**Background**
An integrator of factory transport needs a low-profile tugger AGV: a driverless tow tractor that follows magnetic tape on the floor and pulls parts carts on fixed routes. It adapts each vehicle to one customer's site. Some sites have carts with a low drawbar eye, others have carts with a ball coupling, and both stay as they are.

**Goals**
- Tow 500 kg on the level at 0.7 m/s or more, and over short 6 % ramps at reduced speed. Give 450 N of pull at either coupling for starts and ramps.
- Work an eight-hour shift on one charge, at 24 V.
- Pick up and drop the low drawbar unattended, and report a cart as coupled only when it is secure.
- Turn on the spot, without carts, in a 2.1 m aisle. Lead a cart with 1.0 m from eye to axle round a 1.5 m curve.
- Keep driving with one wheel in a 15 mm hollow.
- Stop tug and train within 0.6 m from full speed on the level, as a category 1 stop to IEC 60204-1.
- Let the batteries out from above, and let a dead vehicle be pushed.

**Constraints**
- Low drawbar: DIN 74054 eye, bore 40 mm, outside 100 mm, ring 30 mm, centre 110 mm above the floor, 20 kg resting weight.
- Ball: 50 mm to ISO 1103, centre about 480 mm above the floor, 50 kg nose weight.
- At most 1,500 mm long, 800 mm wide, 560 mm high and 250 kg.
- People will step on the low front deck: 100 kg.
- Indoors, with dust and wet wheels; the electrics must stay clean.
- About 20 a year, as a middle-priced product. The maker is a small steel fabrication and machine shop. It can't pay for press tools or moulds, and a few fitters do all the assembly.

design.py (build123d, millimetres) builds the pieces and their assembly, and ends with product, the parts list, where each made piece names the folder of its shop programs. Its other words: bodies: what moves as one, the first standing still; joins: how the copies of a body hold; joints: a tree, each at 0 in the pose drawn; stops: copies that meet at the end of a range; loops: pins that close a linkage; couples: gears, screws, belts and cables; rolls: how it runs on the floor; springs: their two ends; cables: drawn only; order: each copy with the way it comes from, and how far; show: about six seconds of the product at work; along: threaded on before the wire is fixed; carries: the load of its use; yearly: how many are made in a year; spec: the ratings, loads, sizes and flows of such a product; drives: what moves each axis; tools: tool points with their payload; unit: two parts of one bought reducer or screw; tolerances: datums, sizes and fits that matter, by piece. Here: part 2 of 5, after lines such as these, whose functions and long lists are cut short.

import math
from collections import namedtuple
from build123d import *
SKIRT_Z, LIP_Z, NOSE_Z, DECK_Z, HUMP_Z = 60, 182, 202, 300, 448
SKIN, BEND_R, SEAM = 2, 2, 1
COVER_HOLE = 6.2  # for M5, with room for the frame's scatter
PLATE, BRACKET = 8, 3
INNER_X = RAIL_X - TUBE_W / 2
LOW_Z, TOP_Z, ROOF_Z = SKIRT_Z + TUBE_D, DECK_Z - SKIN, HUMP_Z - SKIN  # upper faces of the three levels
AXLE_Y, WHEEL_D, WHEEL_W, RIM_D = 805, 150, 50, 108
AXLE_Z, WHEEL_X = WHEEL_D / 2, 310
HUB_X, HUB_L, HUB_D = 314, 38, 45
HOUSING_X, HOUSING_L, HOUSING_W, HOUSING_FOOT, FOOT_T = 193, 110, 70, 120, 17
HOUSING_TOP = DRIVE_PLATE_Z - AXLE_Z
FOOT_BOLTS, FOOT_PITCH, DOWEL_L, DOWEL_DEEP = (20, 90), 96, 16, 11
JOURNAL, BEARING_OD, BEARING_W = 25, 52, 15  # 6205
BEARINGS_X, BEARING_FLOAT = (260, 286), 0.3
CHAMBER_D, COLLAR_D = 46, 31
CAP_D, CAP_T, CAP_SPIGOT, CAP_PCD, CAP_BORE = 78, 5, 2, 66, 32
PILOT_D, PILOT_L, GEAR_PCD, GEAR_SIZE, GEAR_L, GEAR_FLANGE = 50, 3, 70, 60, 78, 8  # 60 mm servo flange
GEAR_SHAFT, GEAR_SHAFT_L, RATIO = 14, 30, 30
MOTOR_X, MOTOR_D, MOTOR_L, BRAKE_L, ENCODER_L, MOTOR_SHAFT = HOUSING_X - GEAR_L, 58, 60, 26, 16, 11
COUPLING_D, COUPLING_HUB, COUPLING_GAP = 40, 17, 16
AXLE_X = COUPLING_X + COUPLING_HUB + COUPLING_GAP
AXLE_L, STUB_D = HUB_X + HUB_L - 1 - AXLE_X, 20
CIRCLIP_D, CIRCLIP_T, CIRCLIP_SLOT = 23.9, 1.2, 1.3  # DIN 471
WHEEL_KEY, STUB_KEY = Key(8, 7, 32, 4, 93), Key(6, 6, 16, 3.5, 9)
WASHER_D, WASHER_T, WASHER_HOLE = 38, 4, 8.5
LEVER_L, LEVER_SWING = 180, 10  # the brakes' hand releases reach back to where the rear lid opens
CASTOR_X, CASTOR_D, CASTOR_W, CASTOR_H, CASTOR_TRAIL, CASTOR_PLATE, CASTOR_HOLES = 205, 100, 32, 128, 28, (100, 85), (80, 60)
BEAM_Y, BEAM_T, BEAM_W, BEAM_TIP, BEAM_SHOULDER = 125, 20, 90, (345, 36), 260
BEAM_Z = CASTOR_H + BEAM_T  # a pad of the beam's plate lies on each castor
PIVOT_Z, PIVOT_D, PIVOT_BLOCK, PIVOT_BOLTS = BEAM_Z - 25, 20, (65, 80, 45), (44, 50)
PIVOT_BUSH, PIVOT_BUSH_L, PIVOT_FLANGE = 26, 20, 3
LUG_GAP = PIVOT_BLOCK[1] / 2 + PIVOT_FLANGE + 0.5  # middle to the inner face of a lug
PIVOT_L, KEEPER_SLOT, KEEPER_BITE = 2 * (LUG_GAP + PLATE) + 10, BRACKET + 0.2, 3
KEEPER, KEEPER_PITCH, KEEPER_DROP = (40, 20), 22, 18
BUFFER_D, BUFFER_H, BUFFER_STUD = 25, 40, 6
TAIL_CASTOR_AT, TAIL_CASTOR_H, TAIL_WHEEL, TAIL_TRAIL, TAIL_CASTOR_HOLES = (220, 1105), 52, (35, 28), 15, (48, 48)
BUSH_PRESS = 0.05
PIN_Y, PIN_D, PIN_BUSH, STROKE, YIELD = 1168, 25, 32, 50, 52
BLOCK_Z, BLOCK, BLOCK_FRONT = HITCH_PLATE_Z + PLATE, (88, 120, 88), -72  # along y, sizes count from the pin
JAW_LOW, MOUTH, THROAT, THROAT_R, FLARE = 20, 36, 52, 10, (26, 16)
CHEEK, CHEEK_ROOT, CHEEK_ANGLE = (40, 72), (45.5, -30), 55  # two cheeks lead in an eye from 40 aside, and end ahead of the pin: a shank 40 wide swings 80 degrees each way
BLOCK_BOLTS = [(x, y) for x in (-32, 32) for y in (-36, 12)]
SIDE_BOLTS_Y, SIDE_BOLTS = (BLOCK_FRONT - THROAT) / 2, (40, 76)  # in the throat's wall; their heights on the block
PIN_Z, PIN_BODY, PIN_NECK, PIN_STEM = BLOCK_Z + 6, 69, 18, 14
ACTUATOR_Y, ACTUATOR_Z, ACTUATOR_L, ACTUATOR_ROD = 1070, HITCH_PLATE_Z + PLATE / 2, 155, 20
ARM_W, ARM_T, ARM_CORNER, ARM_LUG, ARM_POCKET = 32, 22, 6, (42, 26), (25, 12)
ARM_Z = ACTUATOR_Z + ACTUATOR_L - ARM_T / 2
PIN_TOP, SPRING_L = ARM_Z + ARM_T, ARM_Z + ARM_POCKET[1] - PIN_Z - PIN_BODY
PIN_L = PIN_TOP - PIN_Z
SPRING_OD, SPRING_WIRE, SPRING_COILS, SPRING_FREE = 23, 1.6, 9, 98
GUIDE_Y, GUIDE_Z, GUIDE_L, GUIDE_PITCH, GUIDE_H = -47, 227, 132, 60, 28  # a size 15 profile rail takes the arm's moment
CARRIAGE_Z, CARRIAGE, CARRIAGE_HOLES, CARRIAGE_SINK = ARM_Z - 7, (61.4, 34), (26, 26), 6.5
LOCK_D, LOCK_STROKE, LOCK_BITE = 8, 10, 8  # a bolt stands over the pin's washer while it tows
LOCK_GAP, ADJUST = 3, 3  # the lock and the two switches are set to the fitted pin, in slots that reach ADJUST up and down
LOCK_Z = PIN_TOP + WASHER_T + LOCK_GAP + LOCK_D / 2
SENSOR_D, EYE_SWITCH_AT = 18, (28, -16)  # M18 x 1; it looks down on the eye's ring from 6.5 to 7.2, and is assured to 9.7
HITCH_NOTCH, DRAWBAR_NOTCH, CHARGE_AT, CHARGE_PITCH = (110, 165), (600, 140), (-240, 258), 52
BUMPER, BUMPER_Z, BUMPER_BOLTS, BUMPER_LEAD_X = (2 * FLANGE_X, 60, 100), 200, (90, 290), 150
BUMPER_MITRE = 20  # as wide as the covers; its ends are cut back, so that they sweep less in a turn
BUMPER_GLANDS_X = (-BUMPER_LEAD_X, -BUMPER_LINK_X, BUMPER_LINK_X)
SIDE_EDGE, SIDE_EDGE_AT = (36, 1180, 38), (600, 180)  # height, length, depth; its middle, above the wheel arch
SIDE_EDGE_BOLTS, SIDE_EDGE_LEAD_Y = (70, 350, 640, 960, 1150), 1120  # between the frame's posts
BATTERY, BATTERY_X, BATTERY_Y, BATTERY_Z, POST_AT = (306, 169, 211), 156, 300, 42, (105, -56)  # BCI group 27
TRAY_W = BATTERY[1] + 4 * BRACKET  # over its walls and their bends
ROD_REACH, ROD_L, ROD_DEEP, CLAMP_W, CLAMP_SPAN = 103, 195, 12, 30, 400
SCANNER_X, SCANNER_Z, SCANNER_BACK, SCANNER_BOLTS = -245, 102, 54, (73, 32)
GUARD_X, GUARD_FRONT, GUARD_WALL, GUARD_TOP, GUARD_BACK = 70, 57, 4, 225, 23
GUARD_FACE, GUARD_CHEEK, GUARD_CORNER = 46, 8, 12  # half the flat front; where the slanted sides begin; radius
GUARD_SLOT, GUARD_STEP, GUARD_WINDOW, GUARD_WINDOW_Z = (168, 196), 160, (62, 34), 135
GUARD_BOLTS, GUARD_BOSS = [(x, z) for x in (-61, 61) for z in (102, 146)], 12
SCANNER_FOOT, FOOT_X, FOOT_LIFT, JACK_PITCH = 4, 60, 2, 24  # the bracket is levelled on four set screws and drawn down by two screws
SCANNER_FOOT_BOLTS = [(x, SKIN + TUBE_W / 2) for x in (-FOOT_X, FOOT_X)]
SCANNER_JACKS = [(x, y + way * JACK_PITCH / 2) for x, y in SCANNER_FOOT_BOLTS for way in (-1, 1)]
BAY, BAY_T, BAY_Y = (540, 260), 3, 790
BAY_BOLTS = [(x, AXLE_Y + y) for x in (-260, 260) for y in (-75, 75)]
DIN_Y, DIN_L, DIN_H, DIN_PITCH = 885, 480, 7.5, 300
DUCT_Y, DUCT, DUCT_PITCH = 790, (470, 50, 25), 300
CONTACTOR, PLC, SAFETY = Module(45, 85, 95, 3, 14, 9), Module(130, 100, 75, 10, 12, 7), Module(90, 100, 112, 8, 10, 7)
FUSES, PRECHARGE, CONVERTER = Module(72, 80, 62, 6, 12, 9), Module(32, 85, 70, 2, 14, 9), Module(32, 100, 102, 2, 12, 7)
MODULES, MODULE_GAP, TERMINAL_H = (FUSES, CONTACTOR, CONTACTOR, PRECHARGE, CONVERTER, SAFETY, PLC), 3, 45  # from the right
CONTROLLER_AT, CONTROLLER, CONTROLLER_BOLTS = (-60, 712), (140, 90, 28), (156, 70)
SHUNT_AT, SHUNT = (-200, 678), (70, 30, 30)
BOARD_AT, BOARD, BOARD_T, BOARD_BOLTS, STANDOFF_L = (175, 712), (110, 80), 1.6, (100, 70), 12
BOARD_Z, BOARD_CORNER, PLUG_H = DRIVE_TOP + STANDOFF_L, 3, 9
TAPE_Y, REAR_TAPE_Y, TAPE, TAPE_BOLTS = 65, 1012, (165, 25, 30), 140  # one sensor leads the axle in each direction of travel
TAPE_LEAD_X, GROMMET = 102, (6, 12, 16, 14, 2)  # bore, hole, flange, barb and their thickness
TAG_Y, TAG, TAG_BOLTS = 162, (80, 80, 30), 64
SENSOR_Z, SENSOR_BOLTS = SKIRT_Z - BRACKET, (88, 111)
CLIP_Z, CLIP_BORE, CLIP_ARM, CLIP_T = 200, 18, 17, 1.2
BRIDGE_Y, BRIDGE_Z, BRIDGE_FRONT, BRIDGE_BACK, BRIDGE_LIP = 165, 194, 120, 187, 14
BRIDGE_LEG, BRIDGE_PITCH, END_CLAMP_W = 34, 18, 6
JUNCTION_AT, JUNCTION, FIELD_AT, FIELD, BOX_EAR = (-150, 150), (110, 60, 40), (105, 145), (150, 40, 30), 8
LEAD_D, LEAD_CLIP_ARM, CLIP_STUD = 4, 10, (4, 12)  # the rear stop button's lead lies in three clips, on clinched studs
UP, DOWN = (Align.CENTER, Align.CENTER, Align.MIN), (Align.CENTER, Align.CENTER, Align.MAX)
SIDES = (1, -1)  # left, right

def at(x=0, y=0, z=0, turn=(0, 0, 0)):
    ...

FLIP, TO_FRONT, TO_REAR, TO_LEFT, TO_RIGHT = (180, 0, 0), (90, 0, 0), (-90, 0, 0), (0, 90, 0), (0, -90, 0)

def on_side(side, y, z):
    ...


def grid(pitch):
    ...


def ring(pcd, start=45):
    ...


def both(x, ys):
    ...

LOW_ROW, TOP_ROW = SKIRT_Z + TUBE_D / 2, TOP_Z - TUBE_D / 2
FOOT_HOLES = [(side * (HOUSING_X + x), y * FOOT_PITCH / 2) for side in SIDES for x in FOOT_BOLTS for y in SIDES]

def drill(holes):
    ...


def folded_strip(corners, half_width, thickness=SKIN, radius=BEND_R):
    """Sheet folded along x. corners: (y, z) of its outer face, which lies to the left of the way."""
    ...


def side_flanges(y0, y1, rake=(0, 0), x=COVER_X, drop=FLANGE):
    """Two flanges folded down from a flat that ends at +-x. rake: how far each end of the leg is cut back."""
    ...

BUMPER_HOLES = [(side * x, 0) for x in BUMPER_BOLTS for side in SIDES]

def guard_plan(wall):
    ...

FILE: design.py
def make_scanner_guard():
    """Origin on the floor, where the scanner's middle meets the nose."""
    with BuildPart() as guard:
        with BuildSketch(Plane.XY.offset(SKIRT_Z)):
            add(guard_plan(0))
        extrude(amount=GUARD_TOP - SKIRT_Z)
        chamfer(guard.faces().sort_by(Axis.Z)[-1].edges().sort_by(Axis.Y)[:-1], 1)
        with BuildSketch(Plane.XY.offset(SKIRT_Z + GUARD_WALL)):
            add(guard_plan(GUARD_WALL))
        extrude(amount=GUARD_TOP - SKIRT_Z - 2 * GUARD_WALL, mode=Mode.SUBTRACT)
        with Locations(*[(x, -GUARD_CHEEK, z) for x, z in GUARD_BOLTS[1::2]]):  # pillars that carry the cap past the slot
            Box(GUARD_BOSS, GUARD_CHEEK + GUARD_BACK, GUARD_TOP - GUARD_WALL - GUARD_BOLTS[1][1], align=(Align.CENTER, Align.MIN, Align.MIN))
        Box(3 * GUARD_X, GUARD_X, GUARD_STEP, align=(Align.CENTER, Align.MIN, Align.MIN), mode=Mode.SUBTRACT)  # only the cap reaches back into the fascia
        with Locations((0, 3, GUARD_SLOT[0])):  # the beam's way out
            Box(3 * GUARD_X, GUARD_X, GUARD_SLOT[1] - GUARD_SLOT[0], align=(Align.CENTER, Align.MAX, Align.MIN), mode=Mode.SUBTRACT)
        with BuildSketch(Plane.XZ.offset(GUARD_FRONT)):  # window for the scanner's display
            with Locations((0, GUARD_WINDOW_Z)):
                RectangleRounded(*GUARD_WINDOW, 2)
        extrude(amount=-2 * GUARD_WALL, mode=Mode.SUBTRACT)
        with Locations(*[(x, 0, z) for x, z in GUARD_BOLTS]):  # bosses for heat-set inserts
            Box(GUARD_BOSS, GUARD_BOSS, GUARD_BOSS, align=(Align.CENTER, Align.MAX, Align.CENTER))
        with Locations(*[at(x, 0, z, TO_REAR) for x, z in GUARD_BOLTS]):
            Hole(5 / 2, 10)
    return guard.part


BRACKET_Z = LOW_Z + FOOT_LIFT
JACK_HOLES = [(point, 5, "tap") for point in SCANNER_JACKS]


def make_scanner_bracket():
    # Origin under its foot, in line with the scanner
    bolts_z, back = SCANNER_Z + SCANNER_BOLTS[1] - BRACKET_Z, SCANNER_BACK + SCANNER_FOOT
    with BuildPart() as bracket:
        add(folded_strip([(back, bolts_z + 12), (back, 0), (SKIN + 2, 0)], FOOT_X + 8, SCANNER_FOOT, SCANNER_FOOT))
        with Locations(*SCANNER_FOOT_BOLTS, *[at(side * SCANNER_BOLTS[0] / 2, SCANNER_BACK, bolts_z, TO_REAR) for side in SIDES]):
            Hole(COVER_HOLE / 2)
        drill(JACK_HOLES)
    return bracket.part


# ================================================================ drives
def turned(*profile):
    """A round body about z, from its (diameter, z) corners."""
    with BuildPart() as body:
        with BuildSketch(Plane.XZ):
            Polygon(*[(d / 2, z) for d, z in profile], align=None)
        revolve(axis=Axis.Z)
    return body.part


SEAT_L = HOUSING_X + HOUSING_L - BEARINGS_X[0] + BEARING_FLOAT
LEAD, THREAD_L = 0.5, 14


def make_drive_housing():
    """z runs outward along the axle from the gearbox's face; y is up."""
    with BuildPart() as housing:
        with BuildSketch():
            with Locations((0, HOUSING_TOP)):
                Rectangle(HOUSING_W, HOUSING_TOP + HOUSING_W / 2, align=(Align.CENTER, Align.MAX))
                Rectangle(HOUSING_FOOT, FOOT_T, align=(Align.CENTER, Align.MAX))
        extrude(amount=HOUSING_L)
        seat, pilot = HOUSING_L - SEAT_L, PILOT_L + 1
        add(turned((0, 0), (PILOT_D + 2 * LEAD, 0), (PILOT_D, LEAD), (PILOT_D, pilot), (CHAMBER_D, pilot), (CHAMBER_D, seat), (BEARING_OD, seat),
                   (BEARING_OD, HOUSING_L - LEAD), (BEARING_OD + 2 * LEAD, HOUSING_L), (0, HOUSING_L)), mode=Mode.SUBTRACT)
        with Locations(*ring(GEAR_PCD), *[(x, y, HOUSING_L) for x, y in ring(CAP_PCD)]):
            Hole(5 / 2, THREAD_L)
        with Locations(*[at(side * FOOT_PITCH / 2, HOUSING_TOP, z, TO_REAR) for side in SIDES for z in FOOT_BOLTS]):
            Hole(9 / 2)
        with Locations(*[at(side * FOOT_PITCH / 2, HOUSING_TOP, HOUSING_L / 2, TO_REAR) for side in SIDES]):  # blind, so that the dowels can't drop out
            Hole(6 / 2, DOWEL_DEEP)
    return housing.part


COLLAR = (BEARINGS_X[0] + BEARING_W - AXLE_X, BEARINGS_X[1] - AXLE_X)
GROOVE_Z, STUB_L = BEARINGS_X[0] - AXLE_X - CIRCLIP_SLOT, COUPLING_HUB + 0.5
SEAT_D, HUB_SEAT_D, STUB_SEAT_D = JOURNAL + 0.01, JOURNAL - 0.02, STUB_D - 0.02  # k5 under the bearings, slip fits under the hubs
SEAT_END, AXLE_THREAD = COLLAR[1] + BEARING_W + 1, 20


def make_axle():
    with BuildPart() as axle:
        add(turned((0, 0), (STUB_SEAT_D - 2 * LEAD, 0), (STUB_SEAT_D, LEAD), (STUB_SEAT_D, STUB_L), (SEAT_D - 2 * LEAD, STUB_L), (SEAT_D, STUB_L + LEAD),
                   (SEAT_D, GROOVE_Z), (CIRCLIP_D, GROOVE_Z), (CIRCLIP_D, GROOVE_Z + CIRCLIP_SLOT), (SEAT_D, GROOVE_Z + CIRCLIP_SLOT),
                   (SEAT_D, COLLAR[0]), (COLLAR_D, COLLAR[0]), (COLLAR_D, COLLAR[1]), (SEAT_D, COLLAR[1]), (SEAT_D, SEAT_END), (HUB_SEAT_D, SEAT_END),
                   (HUB_SEAT_D, AXLE_L - LEAD), (HUB_SEAT_D - 2 * LEAD, AXLE_L), (0, AXLE_L)))
        with Locations((0, 0, AXLE_L)):
            Hole(8 / 2, AXLE_THREAD)
        for key, d in ((WHEEL_KEY, JOURNAL), (STUB_KEY, STUB_D)):
            with BuildSketch(Plane.XZ.offset(key.depth - d / 2)):
                with Locations((0, key.at)):
                    SlotOverall(key.length, key.w, rotation=90)
            extrude(amount=-key.h, mode=Mode.SUBTRACT)
    return axle.part


CAP_SPIGOT_D = BEARING_OD - 0.05


def make_bearing_cap():
    """The spigot bears on the outer ring only."""
    with BuildPart() as cap:
        add(turned((CAP_BORE, 0), (CHAMBER_D, 0), (CHAMBER_D, -CAP_SPIGOT), (CAP_SPIGOT_D - 2 * LEAD, -CAP_SPIGOT), (CAP_SPIGOT_D, LEAD - CAP_SPIGOT), (CAP_SPIGOT_D, 0),
                   (CAP_D, 0), (CAP_D, CAP_T - LEAD), (CAP_D - 2 * LEAD, CAP_T), (CAP_BORE, CAP_T)))
        with Locations(*ring(CAP_PCD)):
            Hole(5.5 / 2)
    return cap.part


SPACER_L, SPACER_BORE = HUB_X - BEARINGS_X[1] - BEARING_W, JOURNAL + 0.1


def make_wheel_spacer():
    with BuildPart() as spacer:
        Cylinder(COLLAR_D / 2, SPACER_L, align=UP)
        Hole(SPACER_BORE / 2)
    return spacer.part


def make_wheel_washer():
    with BuildPart() as washer:
        Cylinder(WASHER_D / 2, WASHER_T, align=UP)
        chamfer(washer.edges().sort_by(Axis.Z)[-1], 1)
        Hole(WASHER_HOLE / 2)
    return washer.part


def keyed_bore(d, width, reach, length):
    with BuildPart() as bore:
        Cylinder(d / 2, length, align=UP)
        Box(width, reach, length, align=(Align.CENTER, Align.MIN, Align.MIN))
    return bore.part


def make_wheel_tread():
    with BuildPart() as tread:
        Cylinder(WHEEL_D / 2, WHEEL_W, align=UP)
        fillet(tread.edges().filter_by(GeomType.CIRCLE), 5)
        Hole(RIM_D / 2)
    return tread.part


def make_wheel_centre():
    hub0, hub1, rim = HUB_X - WHEEL_X, HUB_X - WHEEL_X + HUB_L, RIM_D - 12
    with BuildPart() as centre:
        add(turned((0, hub0), (HUB_D, hub0), (HUB_D + 4, 22), (rim - 4, 22), (rim, 0), (RIM_D, 0), (RIM_D, WHEEL_W), (rim, WHEEL_W), (rim - 6, 36), (HUB_D + 4, 36), (HUB_D, hub1), (0, hub1)))
        add(keyed_bore(JOURNAL, WHEEL_KEY.w, JOURNAL / 2 + 3.3, WHEEL_W), mode=Mode.SUBTRACT)
    return centre.part


def bearing_ring(bore, outside):
    with BuildPart() as race:
        Cylinder(outside / 2, BEARING_W, align=UP)
        Hole(bore / 2)
        chamfer(race.edges().filter_by(GeomType.CIRCLE), 0.3)
    return race.part


def make_bearing_inner_ring():
    return bearing_ring(JOURNAL, 33.6)


def make_bearing_outer_ring():
    return bearing_ring(34.2, BEARING_OD)


def make_circlip():
    with BuildPart() as clip:
        with BuildSketch():
            with Locations((0, 0.6)):
                Circle(CIRCLIP_D / 2 + 2.4)
            with Locations((-4.2, -13.4), (4.2, -13.4)):
                Circle(2.3)
                Circle(1, mode=Mode.SUBTRACT)  # for the pliers
            Circle(CIRCLIP_D / 2, mode=Mode.SUBTRACT)
            Rectangle(4.2, CIRCLIP_D, align=(Align.CENTER, Align.MAX), mode=Mode.SUBTRACT)
        extrude(amount=CIRCLIP_T)
    return clip.part


def parallel_key(key):
    with BuildPart() as body:
        with BuildSketch():
            SlotOverall(key.length, key.w)
        extrude(amount=key.h)
        chamfer(body.faces().sort_by(Axis.Z)[0].edges() + body.faces().sort_by(Axis.Z)[-1].edges(), 0.3)
    return body.part


def make_wheel_key():
    return parallel_key(WHEEL_KEY)


def make_stub_key():
    return parallel_key(STUB_KEY)


def sectors(count, angle, start, inner, outer):
    with BuildSketch() as wedges:
        with PolarLocations(0, count, start):
            Polygon((0, 0), (outer, -outer * math.tan(math.radians(angle / 2))), (outer, outer * math.tan(math.radians(angle / 2))), align=None)
        Circle(outer, mode=Mode.INTERSECT)
        Circle(inner, mode=Mode.SUBTRACT)
    return wedges.sketch


def coupling_hub(bore, key, reach, start):
    """Jaw coupling size 19: three jaws on +z, a set screw over the key."""
    with BuildPart() as hub:
        Cylinder(COUPLING_D / 2, COUPLING_HUB, align=UP)
        add(keyed_bore(bore, key, reach, COUPLING_HUB), mode=Mode.SUBTRACT)
        with BuildSketch(Plane.XY.offset(COUPLING_HUB)):
            add(sectors(3, 30, start, 13.5, COUPLING_D / 2))
        extrude(amount=COUPLING_GAP - 2)
        with Locations(at(0, 0, COUPLING_HUB / 2, TO_REAR)):
            Cylinder(5 / 2, COUPLING_D, align=UP, mode=Mode.SUBTRACT)
    return hub.part


def make_gearbox_hub():
    return coupling_hub(GEAR_SHAFT, 5, GEAR_SHAFT / 2 + 2.3, 30)


def make_axle_hub():
    return coupling_hub(STUB_D, STUB_KEY.w, STUB_D / 2 + 2.8, 90)


def make_coupling_spider():
    with BuildPart() as spider:
        with BuildSketch():
            add(sectors(6, 30, 0, 9, COUPLING_D / 2 - 0.5))
            Circle(13.2)
            Circle(9, mode=Mode.SUBTRACT)
        extrude(amount=COUPLING_GAP)
    return spider.part


def servo_flange():
    with BuildSketch() as flange:
        Rectangle(GEAR_SIZE, GEAR_SIZE)
        Circle(40, mode=Mode.INTERSECT)
    return flange.sketch


ADAPTER_L, MOTOR_SHAFT_L = 18, 16


def make_gearbox_case():
    """The output face lies at z = 0; the motor's adapter stands at 45 degrees, so that a straight driver passes it."""
    with BuildPart() as case:
        extrude(servo_flange(), amount=-GEAR_FLANGE)
        Cylinder(GEAR_SIZE / 2, GEAR_L, align=DOWN)
        Cylinder(PILOT_D / 2 - 0.01, PILOT_L, align=UP)
        with BuildSketch(Plane.XY.offset(-GEAR_L)):
            add(servo_flange(), rotation=45)
        extrude(amount=ADAPTER_L)
        add(turned((0, PILOT_L), (17.2, PILOT_L), (17.2, -20), (48, -20), (48, -58), (26, -58), (26, 3.5 - GEAR_L), (PILOT_D, 3.5 - GEAR_L), (PILOT_D, -GEAR_L), (0, -GEAR_L)), mode=Mode.SUBTRACT)
        with Locations(*ring(GEAR_PCD)):
            Hole(5.5 / 2, GEAR_FLANGE)
        with Locations(*[(x, y, -GEAR_L) for x, y in ring(GEAR_PCD, 0)]):
            Hole(4 / 2, THREAD_L)
    return case.part


def make_gearbox_output():
    with BuildPart() as output:
        add(turned((0, -38), (47.6, -38), (47.6, -20.2), (17, -20.2), (17, 5), (GEAR_SHAFT - 0.01, 5), (GEAR_SHAFT - 0.01, GEAR_SHAFT_L - LEAD), (GEAR_SHAFT - 1, GEAR_SHAFT_L), (0, GEAR_SHAFT_L)))
        with BuildSketch(Plane.XZ):  # its key, 5 x 5
            with Locations((0, GEAR_SHAFT_L - 10)):
                SlotOverall(18, 5, rotation=90)
        extrude(amount=-GEAR_SHAFT / 2 - 2)
    return output.part


def make_gearbox_input():
    low = 4 - GEAR_L
    with BuildPart() as hub:
        add(turned((0, low), (25.8, low), (25.8, -57.8), (44, -57.8), (44, -46), (12, -46), (12, -38.5), (0, -38.5)))
        with Locations((0, 0, low)):
            add(keyed_bore(MOTOR_SHAFT, 4, MOTOR_SHAFT / 2 + 1.8, MOTOR_SHAFT_L - 3), mode=Mode.SUBTRACT)
    return hub.part


PLUG_REACH, PLUG_ASIDE = 41, 13  # from the axle's line to the mouth of a motor plug
POWER_PLUG, BRAKE_PLUG, ENCODER_PLUG = 40, MOTOR_L + BRAKE_L / 2, MOTOR_L + BRAKE_L + ENCODER_L / 2  # behind the motor's face


def motor_plug(behind, d, root):
    with BuildPart() as plug:
        with Locations(at(root, PLUG_ASIDE, -behind, TO_LEFT)):
            Cylinder(d / 2, PLUG_REACH - root, align=UP)
    return plug.part


def make_motor_stator():
    with BuildPart() as stator:
        with BuildSketch():
            add(servo_flange(), rotation=45)
        extrude(amount=-GEAR_FLANGE)
        Cylinder(MOTOR_D / 2, MOTOR_L, align=DOWN)
        Cylinder(PILOT_D / 2 - 0.01, PILOT_L, align=UP)
        add(motor_plug(POWER_PLUG, 16, 19))
        add(turned((0, PILOT_L), (12.1, PILOT_L), (12.1, -12), (33, -12), (33, -50), (12.1, -50), (12.1, -MOTOR_L), (0, -MOTOR_L)), mode=Mode.SUBTRACT)
        with Locations(*ring(GEAR_PCD, 0)):
            Hole(4.5 / 2)
    return stator.part


def make_motor_rotor():
    tail = -MOTOR_L - BRAKE_L - ENCODER_L + 3
    with BuildPart() as rotor:
        add(turned((0, MOTOR_SHAFT_L), (MOTOR_SHAFT, MOTOR_SHAFT_L), (MOTOR_SHAFT, PILOT_L), (12, PILOT_L), (12, -12.2), (20, -12.2), (20, -15), (32, -15), (32, -47), (20, -47),
                   (20, -49.8), (12, -49.8), (12, -MOTOR_L), (8, -MOTOR_L), (8, tail), (0, tail)))
        with Locations((0, 0, MOTOR_SHAFT_L - 1)):  # its key, 4 x 4
            Box(4, MOTOR_SHAFT / 2 + 1.5, 10, align=(Align.CENTER, Align.MIN, Align.MAX))
    return rotor.part


def make_motor_brake():
    with BuildPart() as brake:
        add(turned((MOTOR_D, -MOTOR_L), (48, -MOTOR_L), (48, -MOTOR_L - 6), (16, -MOTOR_L - 6), (16, -MOTOR_L - BRAKE_L), (MOTOR_D, -MOTOR_L - BRAKE_L)))
        add(motor_plug(BRAKE_PLUG, 11, 21))
        with Locations(*[at(0, side * MOTOR_D / 2, -BRAKE_PLUG, (-90 * side, 0, 0)) for side in SIDES]):
            Hole(5.1 / 2, 6)
    return brake.part


def make_brake_lever():
    """A stirrup with two pins in the brake's sides; swung aside, it draws the armature back and latches."""
    inside, deep = MOTOR_D / 2 + 0.2, 42
    with BuildPart() as lever:
        with BuildSketch(Plane.XY.offset(-BRAKE_PLUG)):
            with Locations((5, 0)):
                Rectangle(deep + 7, 2 * inside + 4, align=(Align.MAX, Align.CENTER))
                Rectangle(deep + 5, 2 * inside, align=(Align.MAX, Align.CENTER), mode=Mode.SUBTRACT)
        extrude(amount=5, both=True)
        with Locations(*[at(0, side * inside, -BRAKE_PLUG, (-90 * side, 0, 0)) for side in SIDES]):
            Cylinder(5 / 2, 6, align=DOWN)
        with Locations(at(-deep, 0, -BRAKE_PLUG, TO_RIGHT)):
            Cylinder(4, LEVER_L - deep, align=UP)
        with Locations((-LEVER_L, 0, -BRAKE_PLUG)):
            Sphere(10)
    return lever.part


def make_brake_disc():
    return turned((8, -MOTOR_L - 0.2), (46, -MOTOR_L - 0.2), (46, -MOTOR_L - 5.8), (15, -MOTOR_L - 5.8), (15, -MOTOR_L - 14), (8, -MOTOR_L - 14))


def make_motor_encoder():
    face = -MOTOR_L - BRAKE_L
    with BuildPart() as encoder:
        add(turned((50, face), (36, face), (36, face - ENCODER_L + 2), (0, face - ENCODER_L + 2), (0, face - ENCODER_L), (48, face - ENCODER_L), (50, face - ENCODER_L + 1)))
        add(motor_plug(ENCODER_PLUG, 11, 16.5))
        add(motor_plug(ENCODER_PLUG, 11, 16.5).rotate(Axis.Z, 180))  # the safe track's own plug points astern
    return encoder.part


def make_encoder_disc():
    face = -MOTOR_L - BRAKE_L
    return turned((8, face - 2), (14, face - 2), (14, face - 7), (34, face - 7), (34, face - 8), (14, face - 8), (14, face - 12), (8, face - 12))


# ================================================================ castor beam
BEAM_HOLES = [((side * CASTOR_X + x, y), 8, "tap") for side in SIDES for x, y in grid(CASTOR_HOLES)]
BEAM_BOLT_HOLES = [(point, 9, "drill") for point in grid(PIVOT_BOLTS)]
CASTOR_PAD_HOLES = [(point, 9, "drill") for point in grid(CASTOR_HOLES)]


def make_castor_beam():
    half = [(BEAM_SHOULDER, -BEAM_W / 2), (BEAM_TIP[0], -BEAM_TIP[1] / 2), (BEAM_TIP[0], BEAM_TIP[1] / 2), (BEAM_SHOULDER, BEAM_W / 2)]
    with BuildPart() as beam:
        with BuildSketch() as outline:
            Polygon(*half, *[(-x, -y) for x, y in half], align=None)
            fillet(outline.vertices(), 10)
        extrude(amount=BEAM_T)
        drill(BEAM_HOLES + BEAM_BOLT_HOLES)
    return beam.part


def make_castor_pad():
    with BuildPart() as pad:
        with BuildSketch():
            RectangleRounded(*CASTOR_PLATE, 10)
        extrude(amount=BEAM_T)
        drill(CASTOR_PAD_HOLES)
    return pad.part


PIVOT_THREAD = 18


def make_pivot_block():
    """Origin on the pivot's axis, which runs along y."""
    with BuildPart() as block:
        with Locations((0, 0, BEAM_Z - PIVOT_Z)):
            Box(*PIVOT_BLOCK, align=DOWN)
        with Locations(at(turn=TO_REAR)):
            Hole(PIVOT_BUSH / 2)
        chamfer(block.edges().filter_by(GeomType.CIRCLE), LEAD)
        with Locations(*[(x, y, BEAM_Z - PIVOT_Z) for x, y in grid(PIVOT_BOLTS)]):
            Hole(8 / 2, PIVOT_THREAD)
    return block.part


PIVOT_PIN_D, KEEPER_Z = PIVOT_D - 0.05, 2 * (LUG_GAP + PLATE) + 1


def make_pivot_pin():
    with BuildPart() as pin:
        Cylinder(PIVOT_PIN_D / 2, PIVOT_L, align=UP)
        chamfer(pin.edges().filter_by(GeomType.CIRCLE), 1)
        with Locations((0, PIVOT_D / 2 - KEEPER_BITE, KEEPER_Z)):  # slot for the keeper, as DIN 15058
            Box(PIVOT_D, PIVOT_D, KEEPER_SLOT, align=(Align.CENTER, Align.MIN, Align.MIN), mode=Mode.SUBTRACT)
    return pin.part


def make_keeper_plate():
    """Origin on the pin's axis."""
    with BuildPart() as keeper:
        with BuildSketch():
            with Locations((0, KEEPER_BITE - PIVOT_D / 2 - 0.1)):
                RectangleRounded(*KEEPER, 2, align=(Align.CENTER, Align.MAX))
            with Locations(*[(side * KEEPER_PITCH / 2, -KEEPER_DROP) for side in SIDES]):
                Circle(5.8 / 2, mode=Mode.SUBTRACT)
        extrude(amount=BRACKET)
    return keeper.part


def make_pivot_bush():
    low = PIVOT_FLANGE - PIVOT_BUSH_L
    return turned((PIVOT_D, PIVOT_FLANGE), (32, PIVOT_FLANGE), (32, 0), (PIVOT_BUSH + BUSH_PRESS, 0), (PIVOT_BUSH + BUSH_PRESS, low + 0.6), (PIVOT_BUSH - 1.2, low), (PIVOT_D, low))


def make_rubber_buffer():
    with BuildPart() as buffer:
        Cylinder(BUFFER_D / 2, BUFFER_H, align=UP)
        Cylinder(BUFFER_STUD / 2, 18, align=DOWN)
    return buffer.part


CASTOR_AXLE, CASTOR_CROWN, CASTOR_HUB = CASTOR_D / 2 - CASTOR_H, -14, 44


def make_castor_plate():
    with BuildPart() as plate:
        with BuildSketch():
            RectangleRounded(*CASTOR_PLATE, 7.5)
            with GridLocations(*CASTOR_HOLES, 2, 2):
                Circle(9 / 2, mode=Mode.SUBTRACT)
        extrude(amount=-3)
        add(turned((0, -3), (46, -3), (59, -8.3), (12, -8.3), (12, -17.2), (18, -17.2), (12, -20.2), (0, -20.2)))  # upper race and king pin
    return plate.part


def make_castor_fork():
    """The wheel trails at -x."""
    with BuildPart() as fork:
        with BuildSketch(Plane.YZ):
            with Locations((0, CASTOR_CROWN - CASTOR_H)):
                RectangleRounded(CASTOR_HUB + 6, 2 * CASTOR_H, 7.5)
                RectangleRounded(CASTOR_HUB, 2 * CASTOR_H - 6, 4.5, mode=Mode.SUBTRACT)
        extrude(amount=CASTOR_D, both=True)
        with BuildSketch(Plane.XZ):
            Polygon((-32, CASTOR_CROWN), (-CASTOR_TRAIL - 13, CASTOR_AXLE + 2), (-CASTOR_TRAIL + 10, CASTOR_AXLE - 8), (32, CASTOR_CROWN - 11), (32, CASTOR_CROWN), align=None)
            with Locations((-CASTOR_TRAIL, CASTOR_AXLE)):
                Circle(13.3)
        extrude(amount=CASTOR_D, both=True, mode=Mode.INTERSECT)
        with Locations((0, 0, CASTOR_CROWN)):
            Cone(32, 29.5, 5.5, align=UP)  # lower race
            Hole(6.1, 8)
        with Locations(at(-CASTOR_TRAIL, 0, CASTOR_AXLE, TO_FRONT)):
            Cylinder(5, CASTOR_HUB + 22)
        for side in SIDES:  # bolt head and nut
            with BuildSketch(Plane((-CASTOR_TRAIL, side * (CASTOR_HUB / 2 + 3), CASTOR_AXLE), (1, 0, 0), (0, side, 0))):
                RegularPolygon(8, 6, major_radius=False)
            extrude(amount=6.5)
    return fork.part


def make_castor_wheel():
    with BuildPart() as wheel:
        Cylinder(CASTOR_D / 2, CASTOR_W)
        fillet(wheel.edges().filter_by(GeomType.CIRCLE), 6)
        with Locations((0, 0, CASTOR_W / 2), (0, 0, -CASTOR_W / 2)):
            Cylinder(CASTOR_D / 3, 18, mode=Mode.SUBTRACT)
        Cylinder(11, CASTOR_HUB - 0.4)
        Hole(5.1)
    return wheel.part


TAIL_AXLE, TAIL_CROWN, TAIL_PLATE_T = TAIL_WHEEL[0] / 2 - TAIL_CASTOR_H, -10, 2


def make_tail_castor_plate():
    with BuildPart() as plate:
        with BuildSketch():
            RectangleRounded(60, 60, 6)
            with GridLocations(*TAIL_CASTOR_HOLES, 2, 2):
                Circle(6.6 / 2, mode=Mode.SUBTRACT)
        extrude(amount=-TAIL_PLATE_T)
        add(turned((0, -2), (34, -2), (42, -5.8), (9, -5.8), (9, -12.2), (14, -12.2), (9, -14.2), (0, -14.2)))  # upper race and king pin
    return plate.part


def make_tail_castor_fork():
    """The wheel trails at -x."""
    inside = TAIL_WHEEL[1] + 1
    with BuildPart() as fork:
        with BuildSketch(Plane.YZ):
            with Locations((0, TAIL_CROWN - TAIL_CASTOR_H)):
                RectangleRounded(inside + 4, 2 * TAIL_CASTOR_H, 4)
                RectangleRounded(inside, 2 * TAIL_CASTOR_H - 4, 2, mode=Mode.SUBTRACT)
        extrude(amount=TAIL_CASTOR_H, both=True)
        with BuildSketch(Plane.XZ):
            Polygon((-18, TAIL_CROWN), (-TAIL_TRAIL - 7, TAIL_AXLE), (-TAIL_TRAIL + 5, TAIL_AXLE - 5), (18, TAIL_CROWN - 6), (18, TAIL_CROWN), align=None)
            with Locations((-TAIL_TRAIL, TAIL_AXLE)):
                Circle(7.5)
        extrude(amount=TAIL_CASTOR_H, both=True, mode=Mode.INTERSECT)
        with Locations((0, 0, TAIL_CROWN)):
            Cone(22, 21, 4, align=UP)  # lower race
            Hole(4.6, 6)
        with Locations(at(-TAIL_TRAIL, 0, TAIL_AXLE, TO_FRONT)):
            Cylinder(3, inside + 7)
    return fork.part


def make_tail_castor_wheel():
    with BuildPart() as wheel:
        Cylinder(TAIL_WHEEL[0] / 2, TAIL_WHEEL[1])
        fillet(wheel.edges().filter_by(GeomType.CIRCLE), 3)
        Hole(3.1)
    return wheel.part


# ================================================================ hitch
BLOCK_BACK, BLOCK_THREAD, SWITCH_THREAD, POST_THREAD = BLOCK_FRONT + BLOCK[1], 21, 10, 14
JAW_HIGH = JAW_LOW + MOUTH


def make_hitch_block():
    """Origin under the tow pin."""
    with BuildPart() as block:
        with Locations((0, BLOCK_FRONT)):
            Box(*BLOCK, align=(Align.CENTER, Align.MIN, Align.MIN))
        Hole(PIN_BUSH / 2)
        chamfer(block.edges().filter_by(GeomType.CIRCLE), LEAD)
        with BuildSketch(Plane.YZ) as mouth:  # its flared lips catch an eye that hangs high or low
            lip = BLOCK_BACK - FLARE[0]
            Polygon((-THROAT, JAW_LOW), (lip, JAW_LOW), (BLOCK_BACK, JAW_LOW - FLARE[1]), (BLOCK_BACK, JAW_HIGH + FLARE[1]), (lip, JAW_HIGH), (-THROAT, JAW_HIGH), align=None)
            fillet(mouth.vertices().group_by(Axis.X)[0], THROAT_R)
        extrude(amount=BLOCK[0], both=True, mode=Mode.SUBTRACT)
        with Locations(*BLOCK_BOLTS):
            Hole(12 / 2, BLOCK_THREAD)
        with Locations((*EYE_SWITCH_AT, BLOCK[2])):
            Hole(SENSOR_D / 2, BLOCK[2] - JAW_HIGH + 1)
        with Locations(*[at(BLOCK[0] / 2, SIDE_BOLTS_Y, z, TO_LEFT) for z in SIDE_BOLTS]):
            Hole(5 / 2, SWITCH_THREAD)
        with Locations(*[at(-BLOCK[0] / 2, SIDE_BOLTS_Y, z, TO_RIGHT) for z in SIDE_BOLTS]):
            Hole(8 / 2, POST_THREAD)
    return block.part


PIN_RUN_D, PIN_TIP, STEM_RUN_D, PIN_THREAD, PIN_ROOT = PIN_D - 0.06, (19, 6), PIN_STEM - 0.1, 18, 0.6
PIN_STOP = PIN_BODY + SPRING_L - YIELD  # this shoulder meets the arm when the pin yields


def make_tow_pin():
    with BuildPart() as pin:
        add(turned((0, 0), (PIN_TIP[0], 0), (PIN_RUN_D, PIN_TIP[1]), (PIN_RUN_D, PIN_BODY), (PIN_NECK, PIN_BODY), (PIN_NECK, PIN_STOP), (STEM_RUN_D, PIN_STOP),
                   (STEM_RUN_D, PIN_L - LEAD), (STEM_RUN_D - 2 * LEAD, PIN_L), (0, PIN_L)))
        for z in (PIN_BODY, PIN_STOP):
            fillet(pin.edges().filter_by_position(Axis.Z, z - 1, z + 1).sort_by(SortBy.LENGTH)[0], PIN_ROOT)
        with Locations((0, 0, PIN_L)):
            Hole(8 / 2, PIN_THREAD)
    return pin.part


def pin_bush(length):
    return turned((PIN_D, 0), (PIN_BUSH - 1.2, 0), (PIN_BUSH + BUSH_PRESS, 0.6), (PIN_BUSH + BUSH_PRESS, length - 0.6), (PIN_BUSH - 1.2, length), (PIN_D + 1.2, length), (PIN_D, length - 0.6))


def make_lower_pin_bush():
    return pin_bush(JAW_LOW)


def make_upper_pin_bush():
    return pin_bush(BLOCK[2] - JAW_HIGH)


def make_pin_spring():
    with BuildPart() as spring:
        Cylinder(SPRING_OD / 2, SPRING_L, align=UP)
        Hole(SPRING_OD / 2 - SPRING_WIRE)
    return spring.part


ARM_REACH, CLEVIS_HOLE = PIN_Y - ACTUATOR_Y, 6.4
ARM_ROD_HOLE, ARM_STEM_HOLE = ACTUATOR_ROD + 1, PIN_STEM + 1  # the rail guides the arm and the bushes guide the pin, so these holes are clear
ARM_BOLTS = [(ARM_REACH + GUIDE_Y + y, CARRIAGE_Z - ARM_Z + z) for y, z in grid(CARRIAGE_HOLES)]

def make_lift_arm():
    """Origin under the hole for the actuator's rod."""
    with BuildPart() as arm:
        with BuildSketch():
            with Locations((0, ARM_REACH / 2)):
                RectangleRounded(ARM_W, ARM_REACH + ARM_W, ARM_CORNER)
        extrude(amount=ARM_T)
        Hole(ARM_ROD_HOLE / 2)
        with Locations((0, ARM_REACH)):
            Hole(ARM_STEM_HOLE / 2)
            Cylinder(ARM_POCKET[0] / 2, ARM_POCKET[1], align=UP, mode=Mode.SUBTRACT)  # the spring's seat
        chamfer([e for e in arm.edges().filter_by(GeomType.CIRCLE) if e.is_closed and abs(e.arc_center.Z - ARM_POCKET[1]) > 1], LEAD)
        with Locations((0, ARM_REACH + GUIDE_Y)):
            Box(ARM_W, *ARM_LUG, align=DOWN)
        with Locations(at(0, 0, ARM_T / 2, TO_LEFT)):
            Hole(CLEVIS_HOLE / 2)
        with Locations(*[at(ARM_W / 2, y, z, TO_LEFT) for y, z in ARM_BOLTS]):
            CounterBoreHole(4.5 / 2, 8 / 2, CARRIAGE_SINK)
    return arm.part


GUIDE_HOLES = [((GUIDE_Y, GUIDE_Z + n * GUIDE_PITCH), 5.5, "drill") for n in (-1, 0, 1)]
POST_HOLES = [((SIDE_BOLTS_Y, BLOCK_Z + z), 9, "drill") for z in SIDE_BOLTS]


def make_guide_post():
    """It carries the rail and the pin's lock. x counts back from the pin, y is the height above the floor."""
    low, high, back, arm = BLOCK_Z + SIDE_BOLTS[0] - 12, GUIDE_Z + GUIDE_L / 2, GUIDE_Y + 13, SENSOR_D + ADJUST
    foot, over_cheek = 2 - THROAT, BLOCK_Z + CHEEK[1] + 4
    with BuildPart() as post:
        with BuildSketch() as outline:
            Polygon((BLOCK_FRONT, low), (foot, low), (foot, over_cheek), (back, over_cheek), (back, LOCK_Z - arm), (SENSOR_D, LOCK_Z - arm), (SENSOR_D, LOCK_Z + arm),
                    (back, LOCK_Z + arm), (back, high), (BLOCK_FRONT, high), align=None)
            fillet(outline.vertices(), 4)
            with Locations((0, LOCK_Z)):
                SlotCenterToCenter(2 * ADJUST, SENSOR_D + 0.6, rotation=90, mode=Mode.SUBTRACT)
        extrude(amount=PLATE)
        drill(GUIDE_HOLES + POST_HOLES)
    return post.part


def guide_section(play):
    half = [(7.5 + play, 0), (7.5 + play, 7), (5.5 + play, 9), (5.5 + play, 10), (7.5 + play, 12), (7.5 + play, 15 + play)]
    with BuildSketch() as section:
        Polygon(*half, *[(-y, z) for y, z in half[::-1]], align=None)
    return section.sketch


def make_guide_rail():
    """It runs along y on z = 0, and is tapped from below."""
    with BuildPart() as guide:
        with BuildSketch(Plane.XZ):
            add(guide_section(0))
        extrude(amount=GUIDE_L / 2, both=True)
        with GridLocations(0, GUIDE_PITCH, 1, 3):
            Hole(5 / 2, 9)
    return guide.part


def make_guide_carriage():
    length, width = CARRIAGE
    with BuildPart() as carriage:
        with Locations((0, 0, 4.3)):
            Box(width, length - 22, GUIDE_H - 4.3, align=UP)
            Box(width - 1, length, GUIDE_H - 5.5, align=UP)  # end caps
        with BuildSketch(Plane.XZ):
            add(guide_section(0.05))
        extrude(amount=length, both=True, mode=Mode.SUBTRACT)
        with Locations(*[(x, y, GUIDE_H) for x, y in grid(CARRIAGE_HOLES)]):
            Hole(4 / 2, 5.5)
    return carriage.part


POST_X = -BLOCK[0] / 2 - PLATE  # the guide post's outer face
LOCK_L, LOCK_TIP = 48, LOCK_BITE - WASHER_D / 2 - POST_X
LOCK_NOSE = LOCK_TIP - LOCK_STROKE - 3


def make_pin_lock_housing():
    """Its threaded nose points to +z."""
    return turned((0, -LOCK_L), (30, -LOCK_L), (32, 1 - LOCK_L), (32, 0), (SENSOR_D, 0), (SENSOR_D, LOCK_NOSE - 1), (SENSOR_D - 2, LOCK_NOSE), (LOCK_D + 0.1, LOCK_NOSE),
                  (LOCK_D + 0.1, 0), (12.2, 0), (12.2, -20 - LOCK_STROKE), (0, -20 - LOCK_STROKE))


def make_pin_lock_bolt():
    return turned((0, -20), (12, -20), (12, 0), (LOCK_D, 0), (LOCK_D, LOCK_TIP - 0.5), (LOCK_D - 1, LOCK_TIP), (0, LOCK_TIP))


SWITCH_GAP, SWITCH_PLATE_W = 1.5, 26
# The first switch sees the pin's own washer, and so only a pin that is right down; the second sees the raised arm.
SWITCHES = [(WASHER_D / 2 + SWITCH_GAP, PIN_Y, PIN_TOP + WASHER_T / 2), (ARM_W / 2 + SWITCH_GAP, PIN_Y + SIDE_BOLTS_Y, PIN_TOP + STROKE - 5)]


def make_switch_plate():
    """x counts back from the pin, y is the height above the floor."""
    low, high = BLOCK_Z + SIDE_BOLTS[0] - 12, SWITCHES[1][2] + SWITCH_PLATE_W / 2
    with BuildPart() as plate:
        with BuildSketch() as outline:
            with Locations((SIDE_BOLTS_Y, (low + high) / 2)):
                Rectangle(SWITCH_PLATE_W, high - low)
            with Locations((SIDE_BOLTS_Y / 2, SWITCHES[0][2])):
                Rectangle(SWITCH_PLATE_W - SIDE_BOLTS_Y, SWITCH_PLATE_W)
            fillet(outline.vertices(), 4)
            with Locations(*[(SIDE_BOLTS_Y, BLOCK_Z + z) for z in SIDE_BOLTS]):
                Circle(5.8 / 2, mode=Mode.SUBTRACT)
            with Locations(*[(y - PIN_Y, z) for _, y, z in SWITCHES]):
                SlotCenterToCenter(2 * ADJUST, 12.4, rotation=90, mode=Mode.SUBTRACT)
        extrude(amount=BRACKET)
    return plate.part


ACTUATOR_MOTOR, ACTUATOR_GEAR = 38, (14, 44)  # the motor lies at -x; the gear case's underside and top


def make_actuator_housing():
    """Origin in the rear eye, whose pin runs along x."""
    with BuildPart() as housing:
        with BuildSketch(Plane.XY.offset(ACTUATOR_GEAR[0])):
            with Locations((-ACTUATOR_MOTOR / 2, 0)):
                SlotCenterToCenter(ACTUATOR_MOTOR, 44)
        extrude(amount=ACTUATOR_GEAR[1] - ACTUATOR_GEAR[0])
        fillet(housing.edges().group_by(Axis.Z)[0] + housing.edges().group_by(Axis.Z)[-1], 2.5)
        Box(20, 20, ACTUATOR_GEAR[0], align=UP)
        Cylinder(10, 20, rotation=TO_LEFT)
        Cylinder(CLEVIS_HOLE / 2, 20, rotation=TO_LEFT, mode=Mode.SUBTRACT)
        with Locations((0, 0, ACTUATOR_GEAR[1])):
            Cylinder(16.5, ACTUATOR_L - ACTUATOR_GEAR[1] - 17, align=UP)
            Cylinder(ACTUATOR_ROD / 2 + 0.1, ACTUATOR_L, align=UP, mode=Mode.SUBTRACT)
        with Locations((-ACTUATOR_MOTOR, 0, ACTUATOR_GEAR[1])):
            Cylinder(19, 58, align=UP)
        with Locations(at(20, 0, 32, TO_LEFT)):
            Cylinder(5, 10, align=UP)  # cable gland
    return housing.part


def make_actuator_rod():
    with BuildPart() as rod:
        with Locations((0, 0, ACTUATOR_GEAR[1])):
            Cylinder(ACTUATOR_ROD / 2, ACTUATOR_L + 10 - ACTUATOR_GEAR[1], align=UP)
        chamfer(rod.edges().sort_by(Axis.Z)[-1], 1)
        with Locations(at(0, 0, ACTUATOR_L, TO_LEFT)):
            Hole(CLEVIS_HOLE / 2)
    return rod.part


SWITCH_L = 55


def barrel_switch(d):
    with BuildPart() as switch:
        Cylinder(d / 2, SWITCH_L, align=UP)
        chamfer(switch.edges().filter_by(GeomType.CIRCLE), 0.8)
    return switch.part


def make_proximity_switch():
    return barrel_switch(12)


def make_eye_switch():
    return barrel_switch(SENSOR_D)


def make_lid_switch():
    return barrel_switch(SENSOR_D)


def make_switch_nut():
    return hex_nut(12, 17, 4)


def make_sensor_nut():
    return hex_nut(SENSOR_D, 24, 4)


BUMPER_RAIL, BUMPER_GLAND = 12, 14


def make_bumper_rail():
    with BuildPart() as bumper:
        Box(*BUMPER[:2], BUMPER_RAIL, align=UP)
        with Locations(*BUMPER_HOLES):
            Hole(5 / 2, 10)
        with Locations(*[(x, 0) for x in BUMPER_GLANDS_X]):
            Cylinder(5, BUMPER_GLAND, align=DOWN)
    return bumper.part


def make_bumper_cushion():
    with BuildPart() as cushion:
        with BuildSketch(Plane.XZ):
            with Locations((0, BUMPER_RAIL)):
                Trapezoid(BUMPER[0], BUMPER[2] - BUMPER_RAIL, 90 - BUMPER_MITRE, align=(Align.CENTER, Align.MIN))
        extrude(amount=BUMPER[1] / 2, both=True)
        fillet(cushion.edges().group_by(Axis.Z)[-1], 20)
    return cushion.part


SIDE_EDGES = [on_side(side, *SIDE_EDGE_AT) for side in SIDES]
SIDE_EDGE_HOLES = [(0, y - SIDE_EDGE_AT[0]) for y in SIDE_EDGE_BOLTS]
SIDE_EDGE_GRIP = 4  # the profile's lips and closed ends grip a step in the rail all round


def make_side_edge_rail():
    """y runs back along the side panel, z outward."""
    with BuildPart() as edge:
        Box(*SIDE_EDGE[:2], BUMPER_RAIL - SIDE_EDGE_GRIP, align=UP)
        Box(SIDE_EDGE[0] - 2 * SIDE_EDGE_GRIP, SIDE_EDGE[1] - 2 * SIDE_EDGE_GRIP, BUMPER_RAIL, align=UP)
        with Locations(*SIDE_EDGE_HOLES):
            Hole(5 / 2, 10)
        with Locations((0, SIDE_EDGE_LEAD_Y - SIDE_EDGE_AT[0])):
            Cylinder(5, BUMPER_GLAND, align=DOWN)
    return edge.part


def make_side_edge_profile():
    with BuildPart() as profile:
        with Locations((0, 0, BUMPER_RAIL - SIDE_EDGE_GRIP)):
            Box(*SIDE_EDGE[:2], SIDE_EDGE[2] - BUMPER_RAIL + SIDE_EDGE_GRIP, align=UP)
            Box(SIDE_EDGE[0] - 2 * SIDE_EDGE_GRIP, SIDE_EDGE[1] - 2 * SIDE_EDGE_GRIP, SIDE_EDGE_GRIP, align=UP, mode=Mode.SUBTRACT)
        fillet(profile.edges().group_by(Axis.Z)[-1], 12)
    return profile.part


# ================================================================ batteries
def make_battery_tray():
    """A trough that is welded between the lower rails. Origin under its floor."""
    wall = LOW_Z - BATTERY_Z + BRACKET
    return folded_strip([(TRAY_W / 2, wall), (TRAY_W / 2, 0), (-TRAY_W / 2, 0), (-TRAY_W / 2, wall)], INNER_X, BRACKET, BRACKET)


def make_clamp_bar():
    """A cross that lies on both batteries; with the nuts slackened it slides off the rods sideways."""
    with BuildPart() as bar:
        with BuildSketch() as outline:
            Rectangle(CLAMP_SPAN, CLAMP_W)
            Rectangle(CLAMP_W, 2 * ROD_REACH + 24)
            fillet(outline.vertices(), 4)
            with Locations(*[(CLAMP_W / 2, way * ROD_REACH) for way in SIDES]):
                SlotCenterToCenter(CLAMP_W, 9, mode=Mode.SUBTRACT)
        extrude(amount=PLATE)
    return bar.part


POST_D, POST_H, LUG_T, LUG_REACH, LUG_BARREL, LOCK_WASHER_T = 16, 4, 2, 30, 11, 1.6


def make_battery():
    with BuildPart() as battery:
        with BuildSketch():
            RectangleRounded(*BATTERY[:2], 5)
        extrude(amount=BATTERY[2])
        with BuildSketch(Plane.XY.offset(BATTERY[2] - 28)):  # the lid's seam
            Rectangle(*BATTERY[:2])
            RectangleRounded(BATTERY[0] - 2, BATTERY[1] - 2, 4, mode=Mode.SUBTRACT)
        extrude(amount=1.5, mode=Mode.SUBTRACT)
        with Locations(*[(x, y, BATTERY[2]) for x, y in both(BATTERY[0] / 2 - 28, (15,))]):  # a handle folds into each end of the lid
            Box(44, 100, 20, align=DOWN, mode=Mode.SUBTRACT)
            Box(14, 100, 8, align=DOWN)
        with Locations(*[(side * POST_AT[0], POST_AT[1], BATTERY[2] + POST_H) for side in SIDES]):
            Cylinder(POST_D / 2, POST_H, align=DOWN)
            Hole(6 / 2, THREAD_L)
    return battery.part


def make_cable_lug():
    """The cable leaves toward -y."""
    with BuildPart() as lug:
        with BuildSketch():
            Circle(7)
            Rectangle(9, 14, align=(Align.CENTER, Align.MAX))
            Circle(6.4 / 2, mode=Mode.SUBTRACT)
        extrude(amount=LUG_T)
        with Locations(at(0, -13, 3, TO_FRONT)):
            Cylinder(LUG_BARREL / 2, LUG_REACH - 13, align=UP)
    return lug.part


def make_terminal_cap():
    with BuildPart() as cap:
        Cylinder(POST_D / 2 + 2, 14, align=UP)
        fillet(cap.edges().sort_by(Axis.Z)[-1], 2)
        Cylinder(POST_D / 2 + 0.2, POST_H + LUG_T + LOCK_WASHER_T, align=UP, mode=Mode.SUBTRACT)
        add(hexagon(9.8, 12), mode=Mode.SUBTRACT)  # it grips the bolt's head
        Box(9.4, POST_D, POST_H + LUG_T + 0.2, align=(Align.CENTER, Align.MAX, Align.MIN), mode=Mode.SUBTRACT)
    return cap.part


# ================================================================ electrical bay
def offsets(origin, points):
    return [(origin[0] + x, origin[1] + y) for x, y in points]


DIN_BOLTS = both(DIN_PITCH / 2, (0,))
BAY_SCREWS = offsets((0, DIN_Y), DIN_BOLTS) + both(DUCT_PITCH / 2, (DUCT_Y,))
UNIT_SCREWS = offsets(CONTROLLER_AT, grid(CONTROLLER_BOLTS)) + offsets(SHUNT_AT, both(SHUNT[0] / 2 + BOX_EAR, (0,)))
STANDOFFS = offsets(BOARD_AT, grid(BOARD_BOLTS))
BAY_HOLES = [*[((x, y - BAY_Y), 4, "tap") for x, y in BAY_SCREWS + UNIT_SCREWS], *[((x, y - BAY_Y), 4.2, "drill") for x, y in STANDOFFS]]
BOX_SCREWS = [point for place, size in ((JUNCTION_AT, JUNCTION), (FIELD_AT, FIELD)) for point in offsets(place, both(size[0] / 2 + BOX_EAR, (0,)))]
SMALL_CLINCH_HOLE = 5.4


def make_electrical_plate():
    """It lies on the drive plate and closes its window, between the wheel boxes and under the gutter."""
    with BuildPart() as plate:
        with BuildSketch():
            RectangleRounded(*BAY, 5)
            with Locations(*[(x, y - BAY_Y) for x, y in BAY_BOLTS]):
                Circle(COVER_HOLE / 2, mode=Mode.SUBTRACT)
            with Locations(*[(x, AXLE_Y + y - BAY_Y) for x, y in FOOT_HOLES if abs(x) < BAY[0] / 2]):  # room for the tips of the housings' screws
                Circle(12 / 2, mode=Mode.SUBTRACT)
        extrude(amount=BAY_T)
        drill(BAY_HOLES)
    return plate.part


def make_cable_bridge():
    """It hangs between the top rails, over the rocking beam, with the battery junction and the fascia's bus module. Origin in its upper face."""
    flat, rise = INNER_X - SKIN - BEND_R, TOP_ROW - BRIDGE_Z
    with BuildPart() as bridge:
        add(folded_strip([(BRIDGE_FRONT, 0), (BRIDGE_BACK, 0), (BRIDGE_BACK, -BRIDGE_LIP)], flat))
        with Locations(at(0, BRIDGE_Y, -SKIN, FLIP)):
            add(side_flanges(-BRIDGE_LEG / 2, BRIDGE_LEG / 2, x=flat, drop=SKIN + rise + 10))
        with Locations((0, BRIDGE_BACK - 15)):
            with GridLocations(40, 0, 15, 1):
                Hole(5 / 2, 2 * SKIN)
        with Locations(*BOX_SCREWS):
            Hole(SMALL_CLINCH_HOLE / 2, 2 * SKIN)
        with Locations(*[at(0, BRIDGE_Y + way * BRIDGE_PITCH / 2, rise, TO_LEFT) for way in SIDES]):
            Hole(COVER_HOLE / 2)
    return bridge.part


def make_driver_board():
    with BuildPart() as board:
        with BuildSketch():
            RectangleRounded(*BOARD, BOARD_CORNER)
            with GridLocations(*BOARD_BOLTS, 2, 2):
                Circle(3.2 / 2, mode=Mode.SUBTRACT)
        extrude(amount=BOARD_T)
    return board.part


def make_sensor_plate():
    """Aluminium, so that it leaves the tape's field alone. y counts from the nose."""
    with BuildPart() as plate:
        with BuildSketch() as outline:
            with Locations((0, TAPE_Y)):
                Rectangle(TAPE[0], TAPE[1] + 5)
                Rectangle(TAG[0], TAG_Y + TAG[1] / 2 - TAPE_Y, align=(Align.CENTER, Align.MIN))
            fillet(outline.vertices(), 4)
            with Locations(*[(0, y) for y in SENSOR_BOLTS]):
                Circle(COVER_HOLE / 2, mode=Mode.SUBTRACT)
            with Locations(*both(TAPE_BOLTS / 2, (TAPE_Y,)), *both(TAG_BOLTS / 2, (TAG_Y,))):
                Circle(4.8 / 2, mode=Mode.SUBTRACT)
        extrude(amount=BRACKET)
    return plate.part


def hung_sensor(size, pitch):
    with BuildPart() as sensor:
        Box(*size, align=DOWN)
        chamfer(sensor.edges().group_by(Axis.Z)[0], 2)
        with Locations(*both(pitch / 2, (0,))):
            Hole(4 / 2, 8)
    return sensor.part


def make_tape_sensor():
    return hung_sensor(TAPE, TAPE_BOLTS)


def make_tag_reader():
    return hung_sensor(TAG, TAG_BOLTS)


def make_din_rail():
    """EN 60715, 35 x 7.5."""
    half = [(13.5, 0), (13.5, DIN_H - 1), (17.5, DIN_H - 1), (17.5, DIN_H), (12.5, DIN_H), (12.5, 1)]
    with BuildPart() as din:
        with BuildSketch(Plane.YZ):
            Polygon(*half, *[(-y, z) for y, z in half[::-1]], align=None)
        extrude(amount=DIN_L / 2, both=True)
        with Locations(*DIN_BOLTS):
            Hole(4.8 / 2)
    return din.part


def way_x(module, way):
    return (way - (module.ways - 1) / 2) * module.pitch


RAIL_FOOT = [(17.5, 0), (17.5, -1), (16.9, -1), (17.5, -3), (18.5, -3), (18.5, 0)]


def din_module(module):
    """A housing that clips on the rail at z = 0, with a row of terminals in each end."""
    end, shoulder = module.length / 2, TERMINAL_H + 12
    half = [*RAIL_FOOT, (end, 0), (end, shoulder), (end - 16, shoulder), (end - 16, module.h)]
    with BuildPart() as housing:
        with BuildSketch(Plane.YZ):
            Polygon(*half, *[(-y, z) for y, z in half[::-1]], align=None)
        extrude(amount=module.w / 2, both=True)
        with Locations(*[(way_x(module, way), side * (end - 8), shoulder) for way in range(module.ways) for side in SIDES]):
            Hole(2.5, 4)  # terminal screws
        with Locations(*[at(way_x(module, way), side * end, TERMINAL_H, TO_FRONT) for way in range(module.ways) for side in SIDES]):
            Hole(module.bore / 2, 2)
    return housing.part


def make_contactor():
    return din_module(CONTACTOR)


def make_plc():
    return din_module(PLC)


def make_safety_controller():
    return din_module(SAFETY)


def make_fuse_terminals():
    return din_module(FUSES)


def make_precharge_module():
    return din_module(PRECHARGE)


def make_converter():
    return din_module(CONVERTER)


def make_end_clamp():
    half = [*RAIL_FOOT, (24, 0), (24, 18), (12, 28)]
    with BuildPart() as clamp:
        with BuildSketch(Plane.YZ):
            Polygon(*half, *[(-y, z) for y, z in half[::-1]], align=None)
        extrude(amount=END_CLAMP_W / 2, both=True)
    return clamp.part


FOOT = 2  # thickness of the ears and floors that bought units are screwed down by


def make_wiring_duct():
    with BuildPart() as duct:
        Box(*DUCT, align=UP)
        with Locations((0, 0, FOOT)):
            Box(DUCT[0], DUCT[1] - 3, DUCT[2], align=UP, mode=Mode.SUBTRACT)
        with Locations((0, 0, 8)):
            with GridLocations(20, 0, 23, 1):
                Box(8, DUCT[1], DUCT[2], align=UP, mode=Mode.SUBTRACT)
        with Locations(*both(DUCT_PITCH / 2, (0,))):
            Hole(4.8 / 2)
    return duct.part


def make_motor_controller():
    with BuildPart() as controller:
        with BuildSketch():
            RectangleRounded(CONTROLLER_BOLTS[0] + 12, CONTROLLER[1], 3)
            with GridLocations(*CONTROLLER_BOLTS, 2, 2):
                Circle(4.8 / 2, mode=Mode.SUBTRACT)
        extrude(amount=FOOT)
        Box(*CONTROLLER, align=UP)
        with Locations((0, 0, CONTROLLER[2])):
            with GridLocations(10, 0, 12, 1):
                Box(5, CONTROLLER[1], 8, mode=Mode.SUBTRACT)  # cooling ribs
    return controller.part


def eared_box(size):
    with BuildPart() as box:
        Box(*size, align=UP)
        chamfer(box.edges().group_by(Axis.Z)[-1], 3)
        with BuildSketch():
            SlotCenterToCenter(size[0] + 2 * BOX_EAR, 2 * BOX_EAR)
            with Locations(*both(size[0] / 2 + BOX_EAR, (0,))):
                Circle(4.8 / 2, mode=Mode.SUBTRACT)
        extrude(amount=FOOT)
    return box.part


def make_battery_junction():
    return eared_box(JUNCTION)


def make_bus_module():
    return eared_box(FIELD)


def make_shunt_regulator():
    return eared_box(SHUNT)


def p_clip(bore, arm, width, hole):
    """Origin at its screw; the cables run along y, an arm's length away."""
    with BuildPart() as clip:
        with BuildSketch(Plane.XZ):
            with Locations((arm, bore / 2 + CLIP_T)):
                Circle(bore / 2 + CLIP_T)
            with Locations((-width / 2, 0)):
                Rectangle(arm + width / 2, 2 * CLIP_T, align=Align.MIN)
            with Locations((arm, bore / 2 + CLIP_T)):
                Circle(bore / 2, mode=Mode.SUBTRACT)
        extrude(amount=width / 2, both=True)
        Hole(hole / 2, 3)
    return clip.part


def make_cable_clip():
    return p_clip(CLIP_BORE, CLIP_ARM, 12, 5.3)


def make_lead_clip():
    return p_clip(LEAD_D, LEAD_CLIP_ARM, 10, 4.4)


def make_grommet():
    """It is pushed down into a belly pan, barb first; its groove lies from z = 0 up."""
    bore, hole, flange, barb, lip = GROMMET
    return turned((bore, -lip), (hole - 1, -lip), (barb, -lip / 4), (barb, 0), (hole, 0), (hole, BRACKET), (flange, BRACKET), (flange, BRACKET + lip / 2),
                  (flange - lip, BRACKET + lip), (bore, BRACKET + lip))


def make_charging_socket():
    with BuildPart() as socket:
        with BuildSketch():
            RectangleRounded(CHARGE_PITCH + 14, 30, 4)
            with Locations(*both(CHARGE_PITCH / 2, (0,))):
                Circle(4.5 / 2, mode=Mode.SUBTRACT)
        extrude(amount=FOOT)
        Box(38, 18, 45, align=DOWN)
        with Locations(*both(11, (0,))):
            Box(10, 10, 40, mode=Mode.SUBTRACT)
        Cylinder(2.5, 40, mode=Mode.SUBTRACT)  # pilot contact
    return socket.part


def make_charging_cap():
    with BuildPart() as cap:
        with BuildSketch(Plane.XY.offset(FOOT)):
            RectangleRounded(40, 24, 3)
        extrude(amount=5)
        with Locations(*[(x, y, FOOT) for x, y in both(11, (0,))]):
            Box(10, 10, 8, align=DOWN)
    return cap.part
